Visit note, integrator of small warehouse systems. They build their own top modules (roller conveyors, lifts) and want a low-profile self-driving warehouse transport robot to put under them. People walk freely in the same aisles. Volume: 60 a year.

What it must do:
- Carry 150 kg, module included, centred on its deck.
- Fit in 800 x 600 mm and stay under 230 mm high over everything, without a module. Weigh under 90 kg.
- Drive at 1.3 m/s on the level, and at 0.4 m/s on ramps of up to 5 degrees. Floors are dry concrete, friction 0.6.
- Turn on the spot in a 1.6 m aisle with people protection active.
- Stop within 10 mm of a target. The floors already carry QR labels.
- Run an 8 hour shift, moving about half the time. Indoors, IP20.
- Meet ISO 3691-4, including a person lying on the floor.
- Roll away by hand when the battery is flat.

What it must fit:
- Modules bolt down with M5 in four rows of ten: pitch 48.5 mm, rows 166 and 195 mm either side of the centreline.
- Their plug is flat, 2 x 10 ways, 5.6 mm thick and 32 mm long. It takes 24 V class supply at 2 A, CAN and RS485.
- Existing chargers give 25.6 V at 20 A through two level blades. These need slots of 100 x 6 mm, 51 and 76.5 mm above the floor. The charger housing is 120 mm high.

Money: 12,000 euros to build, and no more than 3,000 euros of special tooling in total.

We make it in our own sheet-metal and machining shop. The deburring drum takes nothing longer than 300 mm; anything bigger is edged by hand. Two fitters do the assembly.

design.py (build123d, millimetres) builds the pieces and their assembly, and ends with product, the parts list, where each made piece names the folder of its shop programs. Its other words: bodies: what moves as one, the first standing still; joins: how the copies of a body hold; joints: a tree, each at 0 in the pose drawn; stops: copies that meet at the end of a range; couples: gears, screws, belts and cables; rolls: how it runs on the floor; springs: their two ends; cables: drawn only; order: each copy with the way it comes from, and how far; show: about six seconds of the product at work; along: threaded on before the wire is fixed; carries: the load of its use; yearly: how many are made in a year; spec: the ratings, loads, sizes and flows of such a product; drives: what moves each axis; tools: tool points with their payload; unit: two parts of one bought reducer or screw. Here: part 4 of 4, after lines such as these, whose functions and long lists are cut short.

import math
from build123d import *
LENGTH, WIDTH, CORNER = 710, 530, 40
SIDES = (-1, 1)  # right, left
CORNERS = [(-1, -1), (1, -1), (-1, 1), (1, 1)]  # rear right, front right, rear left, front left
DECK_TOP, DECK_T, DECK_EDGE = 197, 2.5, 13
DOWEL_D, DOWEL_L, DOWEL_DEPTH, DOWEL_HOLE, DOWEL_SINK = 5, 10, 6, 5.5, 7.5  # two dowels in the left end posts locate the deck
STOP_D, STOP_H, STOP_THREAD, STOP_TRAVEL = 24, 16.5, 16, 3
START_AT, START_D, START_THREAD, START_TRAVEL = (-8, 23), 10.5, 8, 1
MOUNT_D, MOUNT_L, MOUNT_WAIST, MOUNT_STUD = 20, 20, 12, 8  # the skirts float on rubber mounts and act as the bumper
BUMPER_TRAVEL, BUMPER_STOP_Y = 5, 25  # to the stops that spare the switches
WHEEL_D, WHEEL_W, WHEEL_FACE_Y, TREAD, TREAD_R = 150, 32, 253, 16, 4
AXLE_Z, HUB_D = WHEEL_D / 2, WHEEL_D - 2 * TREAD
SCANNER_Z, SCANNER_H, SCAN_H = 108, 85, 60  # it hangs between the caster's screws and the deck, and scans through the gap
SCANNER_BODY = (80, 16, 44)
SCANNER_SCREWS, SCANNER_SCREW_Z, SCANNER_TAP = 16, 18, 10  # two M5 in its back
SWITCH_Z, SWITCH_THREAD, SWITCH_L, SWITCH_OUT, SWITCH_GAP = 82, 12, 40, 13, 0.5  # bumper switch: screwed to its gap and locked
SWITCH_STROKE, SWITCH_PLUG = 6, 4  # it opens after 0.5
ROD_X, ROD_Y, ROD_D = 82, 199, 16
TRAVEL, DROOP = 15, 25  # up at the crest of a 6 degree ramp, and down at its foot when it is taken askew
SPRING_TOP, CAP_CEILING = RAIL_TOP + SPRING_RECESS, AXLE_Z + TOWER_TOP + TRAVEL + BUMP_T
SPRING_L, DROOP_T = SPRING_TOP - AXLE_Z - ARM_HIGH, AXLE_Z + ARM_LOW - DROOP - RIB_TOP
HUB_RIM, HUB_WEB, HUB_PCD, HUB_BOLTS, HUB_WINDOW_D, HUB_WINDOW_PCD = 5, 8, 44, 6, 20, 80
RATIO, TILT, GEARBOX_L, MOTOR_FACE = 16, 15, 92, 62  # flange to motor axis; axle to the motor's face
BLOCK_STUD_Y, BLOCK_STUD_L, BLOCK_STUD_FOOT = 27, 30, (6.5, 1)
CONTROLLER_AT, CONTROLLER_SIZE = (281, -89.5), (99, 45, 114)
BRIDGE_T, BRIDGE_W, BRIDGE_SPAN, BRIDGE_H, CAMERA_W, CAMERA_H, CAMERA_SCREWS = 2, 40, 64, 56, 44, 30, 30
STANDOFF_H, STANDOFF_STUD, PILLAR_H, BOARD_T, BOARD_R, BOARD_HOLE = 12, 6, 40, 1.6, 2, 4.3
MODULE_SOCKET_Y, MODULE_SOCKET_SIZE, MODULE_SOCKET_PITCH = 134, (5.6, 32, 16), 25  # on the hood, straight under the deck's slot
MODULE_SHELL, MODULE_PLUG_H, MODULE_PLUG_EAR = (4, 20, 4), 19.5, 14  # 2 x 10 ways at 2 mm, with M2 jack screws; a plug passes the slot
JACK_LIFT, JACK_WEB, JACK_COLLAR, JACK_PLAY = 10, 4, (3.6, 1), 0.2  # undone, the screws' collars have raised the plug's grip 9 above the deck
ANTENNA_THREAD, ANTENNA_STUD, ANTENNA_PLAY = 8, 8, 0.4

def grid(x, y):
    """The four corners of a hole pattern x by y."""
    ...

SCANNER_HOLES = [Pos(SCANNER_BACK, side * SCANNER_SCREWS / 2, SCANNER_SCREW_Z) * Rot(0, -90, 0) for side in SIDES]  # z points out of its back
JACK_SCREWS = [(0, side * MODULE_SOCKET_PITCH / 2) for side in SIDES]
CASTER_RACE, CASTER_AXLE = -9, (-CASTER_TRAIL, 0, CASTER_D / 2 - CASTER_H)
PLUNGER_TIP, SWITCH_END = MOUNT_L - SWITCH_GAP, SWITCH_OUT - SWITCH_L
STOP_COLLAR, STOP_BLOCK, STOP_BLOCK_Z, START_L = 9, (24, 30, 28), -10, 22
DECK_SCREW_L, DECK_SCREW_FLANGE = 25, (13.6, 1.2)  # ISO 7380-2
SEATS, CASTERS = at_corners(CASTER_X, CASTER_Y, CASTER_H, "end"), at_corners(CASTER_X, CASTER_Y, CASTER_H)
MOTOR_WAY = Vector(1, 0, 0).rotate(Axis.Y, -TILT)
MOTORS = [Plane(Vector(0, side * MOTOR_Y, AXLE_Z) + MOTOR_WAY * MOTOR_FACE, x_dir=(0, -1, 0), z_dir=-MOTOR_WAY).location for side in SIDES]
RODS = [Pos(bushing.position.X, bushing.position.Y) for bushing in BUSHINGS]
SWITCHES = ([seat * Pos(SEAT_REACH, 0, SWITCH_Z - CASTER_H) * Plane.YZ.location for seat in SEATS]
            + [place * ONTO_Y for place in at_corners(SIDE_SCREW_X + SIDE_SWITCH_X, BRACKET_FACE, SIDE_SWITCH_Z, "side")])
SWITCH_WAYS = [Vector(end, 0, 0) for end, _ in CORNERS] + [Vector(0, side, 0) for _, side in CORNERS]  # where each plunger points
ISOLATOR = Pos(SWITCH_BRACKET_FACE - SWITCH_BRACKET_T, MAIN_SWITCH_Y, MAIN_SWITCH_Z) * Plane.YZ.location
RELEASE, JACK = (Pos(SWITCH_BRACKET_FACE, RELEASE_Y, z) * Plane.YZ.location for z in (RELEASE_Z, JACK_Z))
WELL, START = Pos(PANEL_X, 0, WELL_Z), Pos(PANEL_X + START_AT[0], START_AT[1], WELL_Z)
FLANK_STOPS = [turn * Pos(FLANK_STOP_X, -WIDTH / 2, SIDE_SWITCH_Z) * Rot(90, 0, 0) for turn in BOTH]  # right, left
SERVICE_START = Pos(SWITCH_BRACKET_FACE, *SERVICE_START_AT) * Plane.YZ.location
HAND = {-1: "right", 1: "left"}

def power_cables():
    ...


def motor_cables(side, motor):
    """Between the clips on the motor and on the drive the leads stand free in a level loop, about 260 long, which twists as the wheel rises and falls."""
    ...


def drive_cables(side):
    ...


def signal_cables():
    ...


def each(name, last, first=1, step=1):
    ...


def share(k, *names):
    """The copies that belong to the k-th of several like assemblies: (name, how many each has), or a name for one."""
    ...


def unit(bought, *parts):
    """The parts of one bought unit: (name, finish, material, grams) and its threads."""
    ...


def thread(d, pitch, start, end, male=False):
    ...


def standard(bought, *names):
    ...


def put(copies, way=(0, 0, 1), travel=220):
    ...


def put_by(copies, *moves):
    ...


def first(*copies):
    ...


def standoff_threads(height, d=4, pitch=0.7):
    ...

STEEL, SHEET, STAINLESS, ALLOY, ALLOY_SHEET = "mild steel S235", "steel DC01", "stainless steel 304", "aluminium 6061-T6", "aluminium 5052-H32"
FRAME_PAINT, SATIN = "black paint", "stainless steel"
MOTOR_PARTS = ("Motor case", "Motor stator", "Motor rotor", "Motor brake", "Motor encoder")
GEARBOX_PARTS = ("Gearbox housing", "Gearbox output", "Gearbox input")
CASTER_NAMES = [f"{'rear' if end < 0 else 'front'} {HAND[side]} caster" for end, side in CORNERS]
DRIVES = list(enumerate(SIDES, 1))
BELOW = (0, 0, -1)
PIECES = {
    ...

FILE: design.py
    **unit("bolt-down fuse 32 V 60 A in its holder", ("Main fuse", "black plastic", "PA6-GF30", 45)),
    **unit("bolt-down fuse 32 V 30 A in its holder", ("Charge fuse", "black plastic", "PA6-GF30", 45)),
    **unit("fuse block 32 V with negative bus: 10 A logic on its direct bus, 2 x 30 A drives and 3 A module on its switched bus",
           ("Fuse block", "black plastic", "PA6-GF30", 220)),
    **unit("DC contactor 80 A with mirror contact, suppressed coil 24 V 2 W", ("Contactor", "grey plastic", "PA6-GF30", 130)),
    **unit("servo drive 24 V, 20 A rated, 40 A peak, CAN, soft start, logic supply, safe torque off, encoder output, brake output 1 A with release input",
           ("Servo drive", "#30343a paint", ALLOY, 450)),
    **unit("programmable safety controller 24 V 6 W, PL e, with a speed monitor for two encoders, on a DIN rail clip with locking screw",
           ("Safety controller", "yellow plastic", "PA6", 400)),
    **unit(f"top hat rail TH 35-7.5, {CONTROLLER_SIZE[1]} long", ("DIN rail", "zinc steel", SHEET, 15)),
    **unit("fanless navigation computer 24 V 20 W, 2 Ethernet, USB, CAN, Wi-Fi on an RP-SMA antenna socket", ("Navigation computer", "dark grey paint", ALLOY, 750)),
    **unit("screw-mount Wi-Fi stub antenna 2.4 and 5 GHz, M8x1, with an RG174 lead and RP-SMA plug; its nut comes on the lead",
           ("Antenna", "black plastic", "ABS", 10, thread(ANTENNA_THREAD, 1, (0, 0, 0), (0, 0, -ANTENNA_STUD), True))),
    **unit(f"safety laser scanner, Type 3 to IEC 61496-3, PL d, {SCANNER_BODY[0]} x {SCANNER_BODY[0]} x {SCANNER_H}, scan plane at {SCAN_H}, 275 degrees, "
           "protective field 3 m at 70 mm resolution, 80 ms, 24 V 7 W, OSSD pair, four field set inputs, restart input, ready output, Ethernet",
           ("Laser scanner", "#555557 paint", ALLOY, 600,
            *(thread(5, 0.8, hole.position, (hole * Pos(0, 0, -SCANNER_TAP)).position) for hole in SCANNER_HOLES))),
    **unit("QR code camera with ring light, USB 5 V 2 W",
           ("Floor camera", "black paint", ALLOY, 110, *(thread(3, 0.5, (x, y, 0), (x, y, -6)) for x, y in grid(CAMERA_SCREWS, CAMERA_SCREWS)))),
    **unit("plunger limit switch M12x1 with tee plug, 2 NC, 24 V 2 A",
           ("Bumper switch", "nickel", "brass C360", 25, thread(SWITCH_THREAD, 1, (0, 0, SWITCH_OUT), (0, 0, SWITCH_END), True)),
           ("Bumper plunger", "steel", "stainless steel 420", 3)),
    **unit("emergency stop button 16 mm, latching, red head",
           ("Stop button body", "#c8402f plastic", "PA6", 8, thread(STOP_THREAD, 1, (0, 0, 0), (0, 0, STOP_BLOCK_Z), True)),
           ("Stop button head", "#d84a38 plastic", "PC", 5)),
    **unit("panel nut M16x1", ("Stop button nut", "black plastic", "PA6", 1, thread(STOP_THREAD, 1, (0, 0, 0), (0, 0, 4)))),
    **unit("clip-on contact block, 2 NC, 24 V 3 A", ("Stop contact block", "light grey plastic", "PA6", 20)),
    **unit("lit push button switch 8 mm, green, 1 NO, 24 V",
           ("Start button body", "#3f9e4a plastic", "PC", 3, thread(START_THREAD, 0.75, (0, 0, 0), (0, 0, -12), True)),
           ("Start button cap", "#54b85e plastic", "PC", 0.3)),
    **unit("momentary push button switch 8 mm, blue, 1 NO, 24 V",
           ("Release button body", "black plastic", "PC", 3, thread(START_THREAD, 0.75, (0, 0, 0), (0, 0, -12), True)),
           ("Release button cap", "blue plastic", "PC", 0.3)),
    **unit("panel nut M8x0.75", *((f"{button} button nut", "nickel", "brass C360", 1, thread(START_THREAD, 0.75, (0, 0, 0), (0, 0, 3)))
                                  for button in ("Start", "Release"))),
    **unit("panel nut M8x1", *((nut, "nickel", "brass C360", 1, thread(8, 1, (0, 0, 0), (0, 0, 3))) for nut in ("Jack nut", "Antenna nut"))),
    **unit("panel socket, 2 x 10 ways at 2 mm, 3 A a way, keyed, with M2 jack sockets",
           ("Module socket", "black plastic", "PBT-GF30", 4,
            *(thread(2, 0.4, (x, y, 0), (x, y, MODULE_SOCKET_SIZE[2])) for x, y in JACK_SCREWS))),
    **unit("plug, 2 x 10 ways at 2 mm, keyed, in a flat hood, with two wire links and two captive M2 jack screws",
           ("Bridging plug", "black plastic", "PBT-GF30", 4),
           ("Plug screw", "blackened steel", "bolt steel 23MnB4", 0.7,
            thread(2, 0.4, (0, 0, -MODULE_PLUG_EAR - JACK_LIFT), (0, 0, 2 - MODULE_PLUG_EAR), True))),
    **unit("self-adhesive flat cable clip 23 x 4.6, to 120 C", ("Lead clip", "black plastic", "PA6", 2)),
    **unit("self-adhesive cable tie mount 12.5 x 12.5 with its tie", ("Cable tie", "black plastic", "PA6", 1)),
    **unit(f"weld stud ISO 13918 PT M5 x {BLOCK_STUD_L}",
           ("Block stud", "steel", STEEL, 4, thread(5, 0.8, (0, 0, BLOCK_STUD_L), (0, 0, 2), True))),
    **unit("shim ring DIN 988 4x8x0.5", ("Levelling shim", "stainless steel", STAINLESS, 0.2)),
    **unit("waisted rubber mount 20 x 20, M6 stud and M6 thread, 40 Shore A, 20 N/mm",
           ("Rubber mount", "black rubber", "rubber NR", 14, thread(6, 1, (0, 0, 0), (0, 0, -MOUNT_STUD), True),
            thread(6, 1, (0, 0, MOUNT_L), (0, 0, MOUNT_L - MOUNT_STUD)))),
    **unit("ring terminal M5 for 6 mm2", ("Ring terminal", "tin", "copper", 3)),
    **unit(f"hexagon standoff M4 x {STANDOFF_H}, male and female", ("Standoff", "brass", "brass C360", 5, *standoff_threads(STANDOFF_H))),
    **unit(f"hexagon standoff M4 x {PILLAR_H}, male and female", ("Hood pillar", "brass", "brass C360", 10, *standoff_threads(PILLAR_H))),
    **unit(f"hexagon standoff M6 x {MOUNT_L - BUMPER_TRAVEL}, male and female, steel",
           ("Bumper stop", "zinc steel", STEEL, 9, *standoff_threads(MOUNT_L - BUMPER_TRAVEL, 6, 1))),
    # screws in metal go in with medium threadlocker
    **standard("ISO7380 M4x8", "Guide screw", "Unit screw", "Board screw", "Hood screw", "Scanner plate screw", "Isolator screw", "Switch bracket screw"),
    **standard("ISO7380 M5x8", "Bridge screw", "Computer screw", "Tray screw", "Terminal screw"), **standard("ISO7380 M5x10", "Strap screw", "Fuse screw", "Bar screw"),
    **standard("ISO7380 M5x12", "Plate screw", "Scanner screw"), **standard("ISO7380 M4x5", "Rail screw"),
    **standard("ISO7380 M6x16", "Bracket screw"), **standard("ISO10642 M6x20", "Top plate screw"),
    **unit(f"flanged button head screw ISO 7380-2 M6 x {DECK_SCREW_L}",
           ("Deck screw", "blackened steel", "bolt steel 23MnB4", 7, thread(6, 1, (0, 0, -DECK_SCREW_L), (0, 0, 0), True))),
    "Skirt screw": {"bought": "ISO7380 M6x8", "finish": SATIN}, "Panel screw": {"bought": "ISO10642 M3x10", "finish": SATIN},
    **standard("ISO4762 M3x6", "Camera screw"),
    **standard("ISO4762 M2x6", "Socket screw"),
    **standard("ISO4762 M4x12", "Clamp screw"), **standard("ISO4762 M5x16", "Motor screw"),
    **standard("ISO4762 M5x40", "Gearbox screw"), **standard("ISO7040 M5", "Block nut"), **standard("ISO7089 M5", "Block washer"),
    **standard("ISO4762 M6x10", "Caster screw"), **standard("ISO4762 M6x16", "Hub screw"),
    **standard("ISO4035 M12x1", "Switch nut"), **standard("CLINCH M6", "Clinch nut"), **standard(f"ISO2338 {DOWEL_D}x{DOWEL_L}", "Deck dowel"),
    **standard("JACK 5.5x2.1", "Rescue jack"),
    **standard("ISO7089 M6", "Bracket washer"), **standard("DIN137 M5", "Terminal washer"),
}

# Skirts and end panels give 5 on their rubber mounts when struck, and push the plungers in; they are listed with the frame
BODIES = {"frame": ["Floor plate-1"], "stop head": ["Stop button head-1"], "start cap": ["Start button cap-1"],
          **{f"{HAND[side]} stop head": [f"Stop button head-{k}"] for k, side in enumerate(SIDES, 2)}, "service start cap": ["Start button cap-2"],
          "release cap": ["Release button cap-1"], "isolator knob": ["Isolator knob-1"],
          **{f"plunger {k}": [f"Bumper plunger-{k}"] for k in range(1, len(SWITCHES) + 1)}}
JOINTS = [
    # The stop buttons latch, and the isolator has detents. Start buttons, brake release and plungers keep no setting, but spring back
    {"name": "stop button", "type": "slide", "on": "frame", "moves": "stop head", "at": WELL.position, "axis": BELOW, "range": [0, STOP_TRAVEL],
     "holds_by": ["Stop button head-1", "Stop button body-1"]},
    {"name": "start button", "type": "slide", "on": "frame", "moves": "start cap", "at": START.position, "axis": BELOW, "range": [0, START_TRAVEL],
     "holds_by": ["Start button cap-1", "Start button body-1"]},
    *({"name": f"{HAND[side]} stop button", "type": "slide", "on": "frame", "moves": f"{HAND[side]} stop head", "at": place.position,
       "axis": (0, -side, 0), "range": [0, STOP_TRAVEL], "holds_by": [f"Stop button head-{k}", f"Stop button body-{k}"]}
      for k, (side, place) in enumerate(zip(SIDES, FLANK_STOPS), 2)),
    {"name": "service start button", "type": "slide", "on": "frame", "moves": "service start cap", "at": SERVICE_START.position, "axis": (-1, 0, 0),
     "range": [0, START_TRAVEL], "holds_by": ["Start button cap-2", "Start button body-2"]},
    {"name": "brake release", "type": "slide", "on": "frame", "moves": "release cap", "at": RELEASE.position, "axis": (-1, 0, 0),
     "range": [0, START_TRAVEL], "holds_by": ["Release button cap-1", "Release button body-1"]},
    {"name": "isolator", "type": "hinge", "on": "frame", "moves": "isolator knob", "at": ISOLATOR.position, "axis": (1, 0, 0),
     "range": [0, 90], "holds_by": ["Isolator knob-1", "Isolator-1"]},
    *({"name": f"bumper switch {k}", "type": "slide", "on": "frame", "moves": f"plunger {k}", "at": switch.position, "axis": -way,
       "range": [0, SWITCH_STROKE], "holds_by": [f"Bumper plunger-{k}", f"Bumper switch-{k}"]}
      for k, (switch, way) in enumerate(zip(SWITCHES, SWITCH_WAYS), 1)),
]
STOPS = [{"joint": joint["name"], "at": end, "between": joint["holds_by"]} for joint in JOINTS for end in joint["range"]]
JOINS = [
    # MIG fillet and stitch welds on the frame; where ribs meet, the seam is ground to a vee and dressed flush. TIG stitches under the deck
    *([part, "Floor plate-1", "weld"] for part in share(1, ("Cross rib", 2), ("Spine rib", 2), ("End rib", 4), "Dock rib", ("Strap pad", 2),
                                                         ("Caster seat", 4))),
    *([a, b, "weld"] for k, (end, _) in enumerate(CORNERS, 1) for a, b in (
        (f"Main post-{k}", f"Cross rib-{1 if end > 0 else 2}"), (f"End post-{k}", f"Caster seat-{k}"), (f"Side rail-{k}", f"Main post-{k}"),
        (f"Side rail-{k}", f"End post-{k}"), (f"End rib-{k}", f"Cross rib-{1 if end > 0 else 2}"))),
    *([spine, cross, "weld"] for spine in each("Spine rib", 2) for cross in each("Cross rib", 2)),
    *([part, "Deck-1", "weld"] for part in share(1, ("Deck angle", 2), ("Deck rib", 5), ("Deck stiffener", 2), "Panel doubler")),
    *([part, angle, "weld"] for part in each("Deck rib", 5) + each("Deck stiffener", 2) for angle in each("Deck angle", 2)),
    *(["Panel doubler-1", rib, "weld"] for rib in each("Deck rib", 3, 2)),
    *([lug, part, "weld"] for k, _ in DRIVES for lug in share(k, ("Deck lug", 4)) for part in ("Deck-1", f"Deck angle-{k}")),
    *([rod_cap, f"Top plate-{k}", "weld"] for k, _ in DRIVES for rod_cap in share(k, ("Rod cap", 2))),
    *([f"{stop}-{k}", f"Guide rod-{k}", "press"] for stop in ("Bump stop", "Droop stop") for k in range(1, 5)),
    *([f"Clinch nut-{2 * k + n}", f"End panel-{1 if end < 0 else 2}", "press"] for k, (end, _) in enumerate(CORNERS) for n in (1, 2)),
    ["Battery mat-1", "Battery tray-1", "glue"], *([cushion, "Battery strap-1", "glue"] for cushion in each("Battery cushion", 2)),
    *([tie, face, "glue"] for tie, face in zip(each("Cable tie", 8), each("Caster seat", 4) + 2 * ["Camera bridge-1"] + each("Spine rib", 2))),
    *([clip, face, "glue"] for clip, face in zip(each("Lead clip", 4), each("Motor case", 2) + each("Servo drive", 2))),
    *([stud, "End panel-1", "weld"] for stud in each("Block stud", 2)),
    ["Deck dowel-1", "End post-3", "press"], ["Deck dowel-2", "End post-4", "press"],
    *([f"Stop contact block-{k}", f"Stop button body-{k}", "clamp"] for k in (1, 2, 3)), ["Safety controller-1", "DIN rail-1", "clamp"],
]

for k, side in DRIVES:
    hand = HAND[side]
    BODIES[f"{hand} carrier"] = share(k, "Carrier", ("Ball bushing", 4), ("Bushing spacer", 2), ("Bushing circlip", 2),
                                      ("Bearing outer ring", 2), "Shaft seal", "Spacer ring", "Gearbox housing", ("Gearbox screw", 4),
                                      "Motor case", "Motor stator", "Motor brake", "Motor encoder", ("Motor screw", 4), "Lead clip")
    BODIES[f"{hand} wheel"] = share(k, "Wheel shaft", ("Bearing inner ring", 2), "Circlip", "Gearbox output", "Key", "Hub", "Tyre", ("Hub screw", HUB_BOLTS))
    BODIES[f"{hand} rotor"] = share(k, "Motor rotor", "Gearbox input", "Clamp screw")
    JOINTS += [
        {"name": f"{hand} suspension", "type": "slide", "on": "frame", "moves": f"{hand} carrier", "at": (0, side * ROD_Y, AXLE_Z),
         "axis": (0, 0, 1), "range": [-DROOP, TRAVEL]},
        {"name": f"{hand} wheel", "type": "hinge", "on": f"{hand} carrier", "moves": f"{hand} wheel",
         "at": (0, side * (WHEEL_FACE_Y - WHEEL_W / 2), AXLE_Z), "axis": (0, 1, 0)},
        {"name": f"{hand} rotor", "type": "hinge", "on": f"{hand} carrier", "moves": f"{hand} rotor", "at": MOTORS[k - 1].position,
         "axis": MOTOR_WAY},
    ]
    STOPS += [{"joint": f"{hand} suspension", "at": TRAVEL, "between": [f"Carrier-{k}", f"Bump stop-{2 * k}"]},
              {"joint": f"{hand} suspension", "at": -DROOP, "between": [f"Carrier-{k}", f"Droop stop-{2 * k}"]}]
    JOINS += [[f"Shaft seal-{k}", f"Carrier-{k}", "press"],
              *([ring_, f"Wheel shaft-{k}", "press"] for ring_ in share(k, ("Bearing inner ring", 2))),
              [f"Key-{k}", f"Gearbox output-{k}", "press"],
              [f"Gearbox input-{k}", f"Motor rotor-{k}", "clamp"], [f"Tyre-{k}", f"Hub-{k}", "overmould"]]
for k, (name, place) in enumerate(zip(CASTER_NAMES, CASTERS), 1):
    BODIES[f"{name} fork"], BODIES[f"{name} wheel"] = [f"Caster fork-{k}"], [f"Caster wheel-{k}"]
    JOINTS += [{"name": f"{name} swivel", "type": "hinge", "on": "frame", "moves": f"{name} fork", "at": place.position, "axis": (0, 0, 1)},
               {"name": f"{name} wheel", "type": "hinge", "on": f"{name} fork", "moves": f"{name} wheel", "at": (place * Pos(CASTER_AXLE)).position,
                "axis": (0, 1, 0)}]


def drive_module_steps(k, side):
    out, inward, bushings = (0, side, 0), (0, -side, 0), share(k, ("Ball bushing", 4))
    return [
        {"group": f"gearmotor {k}", "steps": [first(*share(k, *GEARBOX_PARTS)), put(share(k, "Key"), (-side, 0, 0), 80),
                                              put(share(k, *MOTOR_PARTS), MOTOR_WAY, 60), put(share(k, ("Motor screw", 4)), MOTOR_WAY, 170),
                                              put(f"Clamp screw-{k}", MOTOR_WAY.rotate(Axis.Y, -90), 50), put(f"Lead clip-{k}", travel=30)]},
        {"group": f"wheel {k}", "steps": [first(f"Hub-{k}"), {"put": [f"Tyre-{k}"], "in_place": "wound"}]},  # as raw strip, then cured
        {"group": f"drive module {k}", "steps": [
            first(f"Carrier-{k}"),
            *(put([f"Bearing outer ring-{n}", f"Bearing inner ring-{n}"], inward, 50) for n in (2 * k - 1, 2 * k)),
            put(f"Shaft seal-{k}", out, 30), put(f"Wheel shaft-{k}", out, 60), put(f"Circlip-{k}", inward, 30), put(f"Spacer ring-{k}", inward, 30),
            put(f"@gearmotor {k}", inward, 60), put(share(k, ("Gearbox screw", 4)), out, 80),
            *(put(copies, BELOW, 140) for copies in (bushings[::2], share(k, ("Bushing spacer", 2)), bushings[1::2], share(k, ("Bushing circlip", 2)))),
            put(f"@wheel {k}", out, 40), put(share(k, ("Hub screw", HUB_BOLTS)), out, 50)]},
        put(f"@drive module {k}"),
    ]


def at_ends(name, each_corner=1):
    """The copies at the rear corners and at the front corners, with the way to that end."""
    return [([copy for k, corner in enumerate(CORNERS, 1) if corner[0] == end for copy in share(k, (name, each_corner))], (end, 0, 0))
            for end in (-1, 1)]


def skirt_screw_steps(k, side):
    corners = [n for n, corner in enumerate(CORNERS) if corner[1] == side]
    return [put(share(k, ("Skirt screw", 4)), (0, side, 0), 30), *(put(f"Skirt screw-{9 + n}", (CORNERS[n][0], 0, 0), 30) for n in corners)]


def skirt_steps(skirt, k, side):
    """Each skirt comes with its stop button."""
    out, inward = (0, side, 0), (0, -side, 0)
    return [{"group": f"skirt {k}", "steps": [first(skirt), put(share(k + 1, "Stop button body", "Stop button head"), out, 50),
                                              put(f"Stop button nut-{k + 1}", inward, 40), put(f"Stop contact block-{k + 1}", inward, 40)]},
            put(f"@skirt {k}", out, 260), *skirt_screw_steps(k, side)]


ON_REAR_PANEL = [each("Block stud", 2), "@charging contacts", each("Block washer", 2), each("Block nut", 2)]
ORDER = [
    # the frame is welded in a fixture, and coated
    first("Floor plate-1"), put(each("Cross rib", 2)), put(each("Spine rib", 2)), put(each("End rib", 4)), put(["Dock rib-1", *each("Strap pad", 2)]),
    put(each("Main post", 4)), put(each("Caster seat", 4)), put(each("End post", 4)), put(each("Side rail", 4)),
    # bumper switches, and casters from below
    *(put_by(f"Cable tie-{k}", (0, 0, -20), (-end * 20, side * 20, 0), (0, 0, -100)) for k, (end, side) in enumerate(CORNERS, 1)),
    *(put(share(k, "Bumper switch", "Bumper plunger"), (end, 0, 0), 60) for k, (end, _) in enumerate(CORNERS, 1)),
    *(put(copies, way, 50) for copies, way in at_ends("Switch nut") + at_ends("Bumper stop")),
    *(put(share(k, "Caster plate", "Caster fork", "Caster wheel"), BELOW, 120) for k in range(1, 5)),
    put(each("Caster screw", 16), BELOW, 120),
    # electrics
    {"group": "electronics", "steps": [first("Electronics plate-1"), put(["Fuse block-1", *each("Contactor", 2), *each("Servo drive", 2)]),
                                       put(each("Unit screw", 10)), put(each("Standoff", 8)), put(each("Lead clip", 4, 3)),
                                       put("DIN rail-1"), put(each("Rail screw", 2)), put("Safety controller-1", (0, -1, 0), 100)]},
    put("@electronics"), put(each("Plate screw", 4)), put(["Stop board-1", "Motion board-1"]), put(each("Board screw", 8)),
    {"group": "camera", "steps": [first("Camera bridge-1"), put("Floor camera-1", BELOW, 80), put(each("Camera screw", 4))]},
    put("@camera"), put(each("Bridge screw", 2)), put(each("Cable tie", 8, 5)),
    put(["Charge fuse-1", "Main fuse-1"]), put(each("Fuse screw", 4)),
    {"group": "main switch", "steps": [
        first("Switch bracket-1"), put(["Isolator-1", "Isolator knob-1"], (-1, 0, 0), 90), put(each("Isolator screw", 2), (1, 0, 0), 30),
        put(["Release button body-1", "Release button cap-1"], (1, 0, 0), 40), put("Release button nut-1", (-1, 0, 0), 90),
        put(["Start button body-2", "Start button cap-2"], (1, 0, 0), 40), put("Start button nut-2", (-1, 0, 0), 90),
        put("Rescue jack-1", (1, 0, 0), 40), put("Jack nut-1", (-1, 0, 0), 90)]},
    put("@main switch"), put(each("Switch bracket screw", 4)), put("Navigation computer-1"), put(each("Computer screw", 2)),
    put(each("Cable guide", 4)),
    *(put_by([f"Guide screw-{n}" for n, corner in enumerate(2 * CORNERS, 1) if corner[0] == end and (n > 4) == upper], (end * 20, 0, 0), (0, 0, 120))
      for upper in (False, True) for end in (-1, 1)),
    # drive modules and their suspension; two long M6 screws draw each top plate down onto its springs, and over the rods' spigots
    put(each("Guide rod", 4)), put(each("Droop stop", 4)),
    *(step for k, side in DRIVES for step in drive_module_steps(k, side)),
    put(each("Spring", 4)), put(each("Bump stop", 4)),
    *(step for k, _ in DRIVES for step in (
        {"group": f"top plate {k}", "steps": [first(f"Top plate-{k}"), put(share(k, ("Rod cap", 2)), travel=30)]}, put(f"@top plate {k}"))),
    put(each("Top plate screw", 8)),
    # sensors and the module board
    {"group": "hood", "steps": [first("Hood-1"), put("Module socket-1", travel=30), put(each("Socket screw", 2), BELOW, 60),
                                put("Antenna-1", travel=30), put("Antenna nut-1", BELOW, 60)]},
    put(each("Standoff", 12, 9)), put("Module board-1"), put(each("Hood pillar", 4)), put("@hood"), put(each("Hood screw", 4)),
    put(each("Levelling shim", 6)),
    *(step for k, look in enumerate((Vector(end, end).normalized() for end in (-1, 1)), 1) for step in (
        {"group": f"scanner {k}", "steps": [first(f"Scanner plate-{k}"), put(f"Laser scanner-{k}", look, 40), put(share(k, ("Scanner screw", 2)), -look, 60)]},
        put(f"@scanner {k}"))),
    put(each("Scanner plate screw", 6)),
    # battery
    put("Battery tray-1"), put(each("Tray screw", 4)), put("Battery mat-1"), put("Battery-1"),
    put(each("Battery cushion", 2)), put("Battery strap-1"), put(each("Strap screw", 2)),
    # skirts; the side switches are set and locked once the brackets are in line
    *(step for k, (_, side) in enumerate(CORNERS, 1) for step in (
        {"group": f"skirt bracket {k}", "steps": [first(f"Skirt bracket-{k}"), put(share(k + 4, "Bumper switch", "Bumper plunger"), (0, side, 0), 60),
                                                  put(share(k + 4, "Switch nut", "Bumper stop"), (0, side, 0), 50)]},
        put(f"@skirt bracket {k}", (0, side, 0), 80))),
    put(each("Bracket washer", 8)), put(each("Bracket screw", 8)),
    *(put(share(k, ("Rubber mount", 4)), (0, side, 0), 50) for k, side in DRIVES),
    *(put([f"Rubber mount-{9 + n}" for n, corner in enumerate(CORNERS) if corner[0] == end], (end, 0, 0), 50) for end in (-1, 1)),
    *skirt_steps("Service skirt-1", 1, -1),
    {"group": "charging contacts", "steps": [
        first("Contact block-1"), put(each("Contact bar", 2), (0, 1, 0), 120), put(each("Bar screw", 4), (1, 0, 0), 40),
        *(put(each(part, 2), (1, 0, 0), 40) for part in ("Ring terminal", "Terminal washer", "Terminal screw"))]},
    *(step for k, (nuts, way) in enumerate(at_ends("Clinch nut", 2), 1) for step in (
        {"group": f"end panel {k}", "steps": [first(f"End panel-{k}"), *(put(copies, -Vector(way), 40) for copies in [nuts] + ON_REAR_PANEL * (k == 1))]},
        put_by(f"@end panel {k}", (0, 25, 0), Vector(way) * 50))),
    *skirt_steps("Skirt-1", 2, 1),
    *(put([f"Skirt screw-{12 + int(nut.rpartition('-')[2])}" for nut in nuts], way, 30) for nuts, way in at_ends("Clinch nut", 2)),
    # the deck comes last. Through the gap above the skirts its sleeves are run in until they touch the posts, and its screws go in
    # through them; the bridging plug goes in through its slot
    {"group": "button panel", "steps": [
        first("Button panel-1"), put(["Stop button body-1", "Stop button head-1"], travel=50),
        put(["Start button body-1", "Start button cap-1"], travel=50),
        put(["Stop button nut-1", "Start button nut-1"], BELOW, 40), put("Stop contact block-1", BELOW, 40)]},
    {"group": "deck", "steps": [first("Deck-1"), put("Panel doubler-1", BELOW, 60), put(each("Deck angle", 2), BELOW, 60),
                                put(each("Deck rib", 5), BELOW, 60), put(each("Deck stiffener", 2), BELOW, 60), put(each("Deck lug", 8), BELOW, 60),
                                put("@button panel", travel=80), put(each("Panel screw", 4), travel=40)]},
    put(each("Deck dowel", 2), travel=30), put("@deck", travel=80),
    *(put(share(k, (part, 4)), (0, side, 0), 90) for part in ("Deck sleeve", "Deck screw") for k, side in DRIVES),
    put(["Bridging plug-1", *each("Plug screw", 2)], travel=60),
]

product = {
    "name": "150 low-profile warehouse transport robot",
    "yearly": 60,
    "pieces": PIECES,
    "bodies": BODIES,
    "joins": JOINS,
    "joints": JOINTS,
    "stops": STOPS,
    "couples": [{"follows": f"{HAND[side]} rotor", "drive": f"{HAND[side]} wheel", "ratio": -side * RATIO,
                 "between": share(k, "Gearbox input", "Gearbox output"), "unit": True} for k, side in DRIVES],
    # 1.27 N m x 16 x 0.9 = 18 N m; the drive's 33 A limit gives 30 N m; 3000 rpm / 16 on a 150 wheel is 1.47 m/s.
    # The springs press each tyre down with 320 N at any payload: together they grip with 384 N at a friction of 0.6. With 229 kg, the drives'
    # ramp of 0.8 m/s2 asks 138 N of them on the level and 373 N down a 6 degree slope. Starting up it at 0.3 m/s2 asks 349 N, 13 N m a wheel.
    "drives": [{"joint": f"{HAND[side]} wheel", "by": share(k, "Motor stator", "Motor rotor"), "rated": 18, "peak": 30, "speed": 1125, "brake": True}
               for k, side in DRIVES],
    "springs": [{"copy": f"Spring-{k}", "from": ["frame", (rod * Pos(0, 0, SPRING_TOP)).position],
                 "to": [f"{HAND[math.copysign(1, rod.position.Y)]} carrier", (rod * Pos(0, 0, SPRING_TOP - SPRING_L)).position]}
                for k, rod in enumerate(RODS, 1)],
    "rolls": {"along": (1, 0, 0), "wheels": [*([f"{HAND[side]} wheel", f"Tyre-{k}"] for k, side in DRIVES),
                                             *([f"{name} wheel", f"Caster wheel-{k}"] for k, name in enumerate(CASTER_NAMES, 1))]},
    "tools": [{"on": "Deck-1", "at": (0, 0, DECK_TOP), "payload_kg": 150}],
    "carries": [{"on": ["Deck-1"], "newtons": 1500}],
    # Battery rail, 25.6 V, 60 A: battery > 60 A main fuse > isolator > fuse block; red and black 6 mm2 leads.
    # Charging, 20 A: the two contact bars > 30 A charge fuse > the battery's charge port; 4 mm2 leads.
    # Drive rail, 25.6 V: fuse block > contactor A > contactor B > a 30 A fuse for each servo drive (20 A rated, 33 A for seconds); black 2 x 4 mm2 leads.
    #   Each drive feeds its motor (orange, three single cores of 4 mm2) and brake (black, 0.3 A), reads its encoder (green), and takes CAN from the motion board (grey).
    # Module rail, 25.6 V, 2 A: from behind both contactors > 3 A fuse > thin red lead > stop board > module board > socket. A stop cuts it with the drive rail.
    # Logic rail, 25.6 V, 10 A fuse > stop board, which fuses the computer (1 A), the module's signals (0.2 A), scanners (0.6 A), motion board (0.2 A),
    #   safety controller (0.5 A), and both drives' logic and brakes (1 A, in their yellow leads), so that they keep their count through a stop.
    #   24 V at the jack feeds the last two when the battery is flat.
    # 5 V and 3.3 V, 0.2 A: made on the motion board. The floor camera runs on the computer's USB (black); the scanners report by Ethernet (blue).
    #   A coaxial lead (thin black) joins the computer's radio to the antenna on the hood.
    # Stop circuit (yellow), through the stop board to the safety controller. Its two channels carry different test pulses, so that a short between them shows:
    #   The three stop buttons, the eight bumper switches and the module's loop: both run lines to the module drop at once, and the drives ramp down; at standstill, or as
    #   soon as a wheel strays from the ramp, it cuts their torque and drops both contactors (grey) and the brakes. It resets when a start button, or the
    #   module's, is let go, if both mirror contacts are closed.
    #   Safety scanners: each tests itself, and its pair of pulsed OSSD outputs goes to two safe inputs. From both wheels' speed and direction the controller
    #   picks one of six field sets by a two-of-four code; any other code turns the outputs off. No set is empty, and no mode mutes them or limits the drives'
    #   push. A broken field or a scanner's fault ramps the drives down likewise and cuts their torque, but leaves the contactors in. The controller pulses
    #   a scanner's restart line once its ready line has shown the field clear for 2 s.
    #     Fast, ahead and astern, to 1.47 m/s: 2.2 m.
    #     Slow, ahead and astern, to 0.5 m/s: 0.9 m. The controller allows more only while the motion board's level line is high (under 2 degrees of tilt).
    #     Spin: 0.7 m round the robot's middle.
    #     Standstill or docking, to 0.05 m/s: 0.3 m all round. The charger stays under the scan plane, and a station's legs outside this field.
    #   The scanners protect people, standing or lying, to ISO 3691-4; the skirts guard only what lies under the scan, at docking speed.
    # Brake release (thin black): the controller's permit output > hold-to-run button > both drives' release inputs. It gives the permit only from standstill,
    #   with the drives' torque cut and the stop circuit closed, and takes it away at a stop, when the button is let go, or when a wheel passes 0.3 m/s.
    "cables": [*power_cables(), *(lead for side, motor in zip(SIDES, MOTORS) for lead in motor_cables(side, motor) + drive_cables(side)), *signal_cables()],
    "order": ORDER,
    "show": [
        {"move": {"start button": START_TRAVEL}, "seconds": 0.3},
        {"move": {"start button": 0, "roll": 500}, "seconds": 1.4},
        {"move": {"roll": 620, "right suspension": TRAVEL, "left suspension": TRAVEL}, "seconds": 0.6},
        {"move": {"roll": 800, "right suspension": 0, "left suspension": 0}, "seconds": 0.7},
        {"move": {"roll": 680, **{f"{name} swivel": 180 * end for name, (end, _) in zip(CASTER_NAMES, CORNERS)}}, "seconds": 1.1},
        {"move": {"roll": 0}, "seconds": 1.6},
        {"move": {"stop button": STOP_TRAVEL}, "seconds": 0.3},
    ],
    "spec": {
        "size": [LENGTH, WIDTH + 2 * STOP_H, None],
        "grams": 70000,
        "volts": 25.6, "watts": 860, "ip": 20, "run_hours": 8,
    },
}
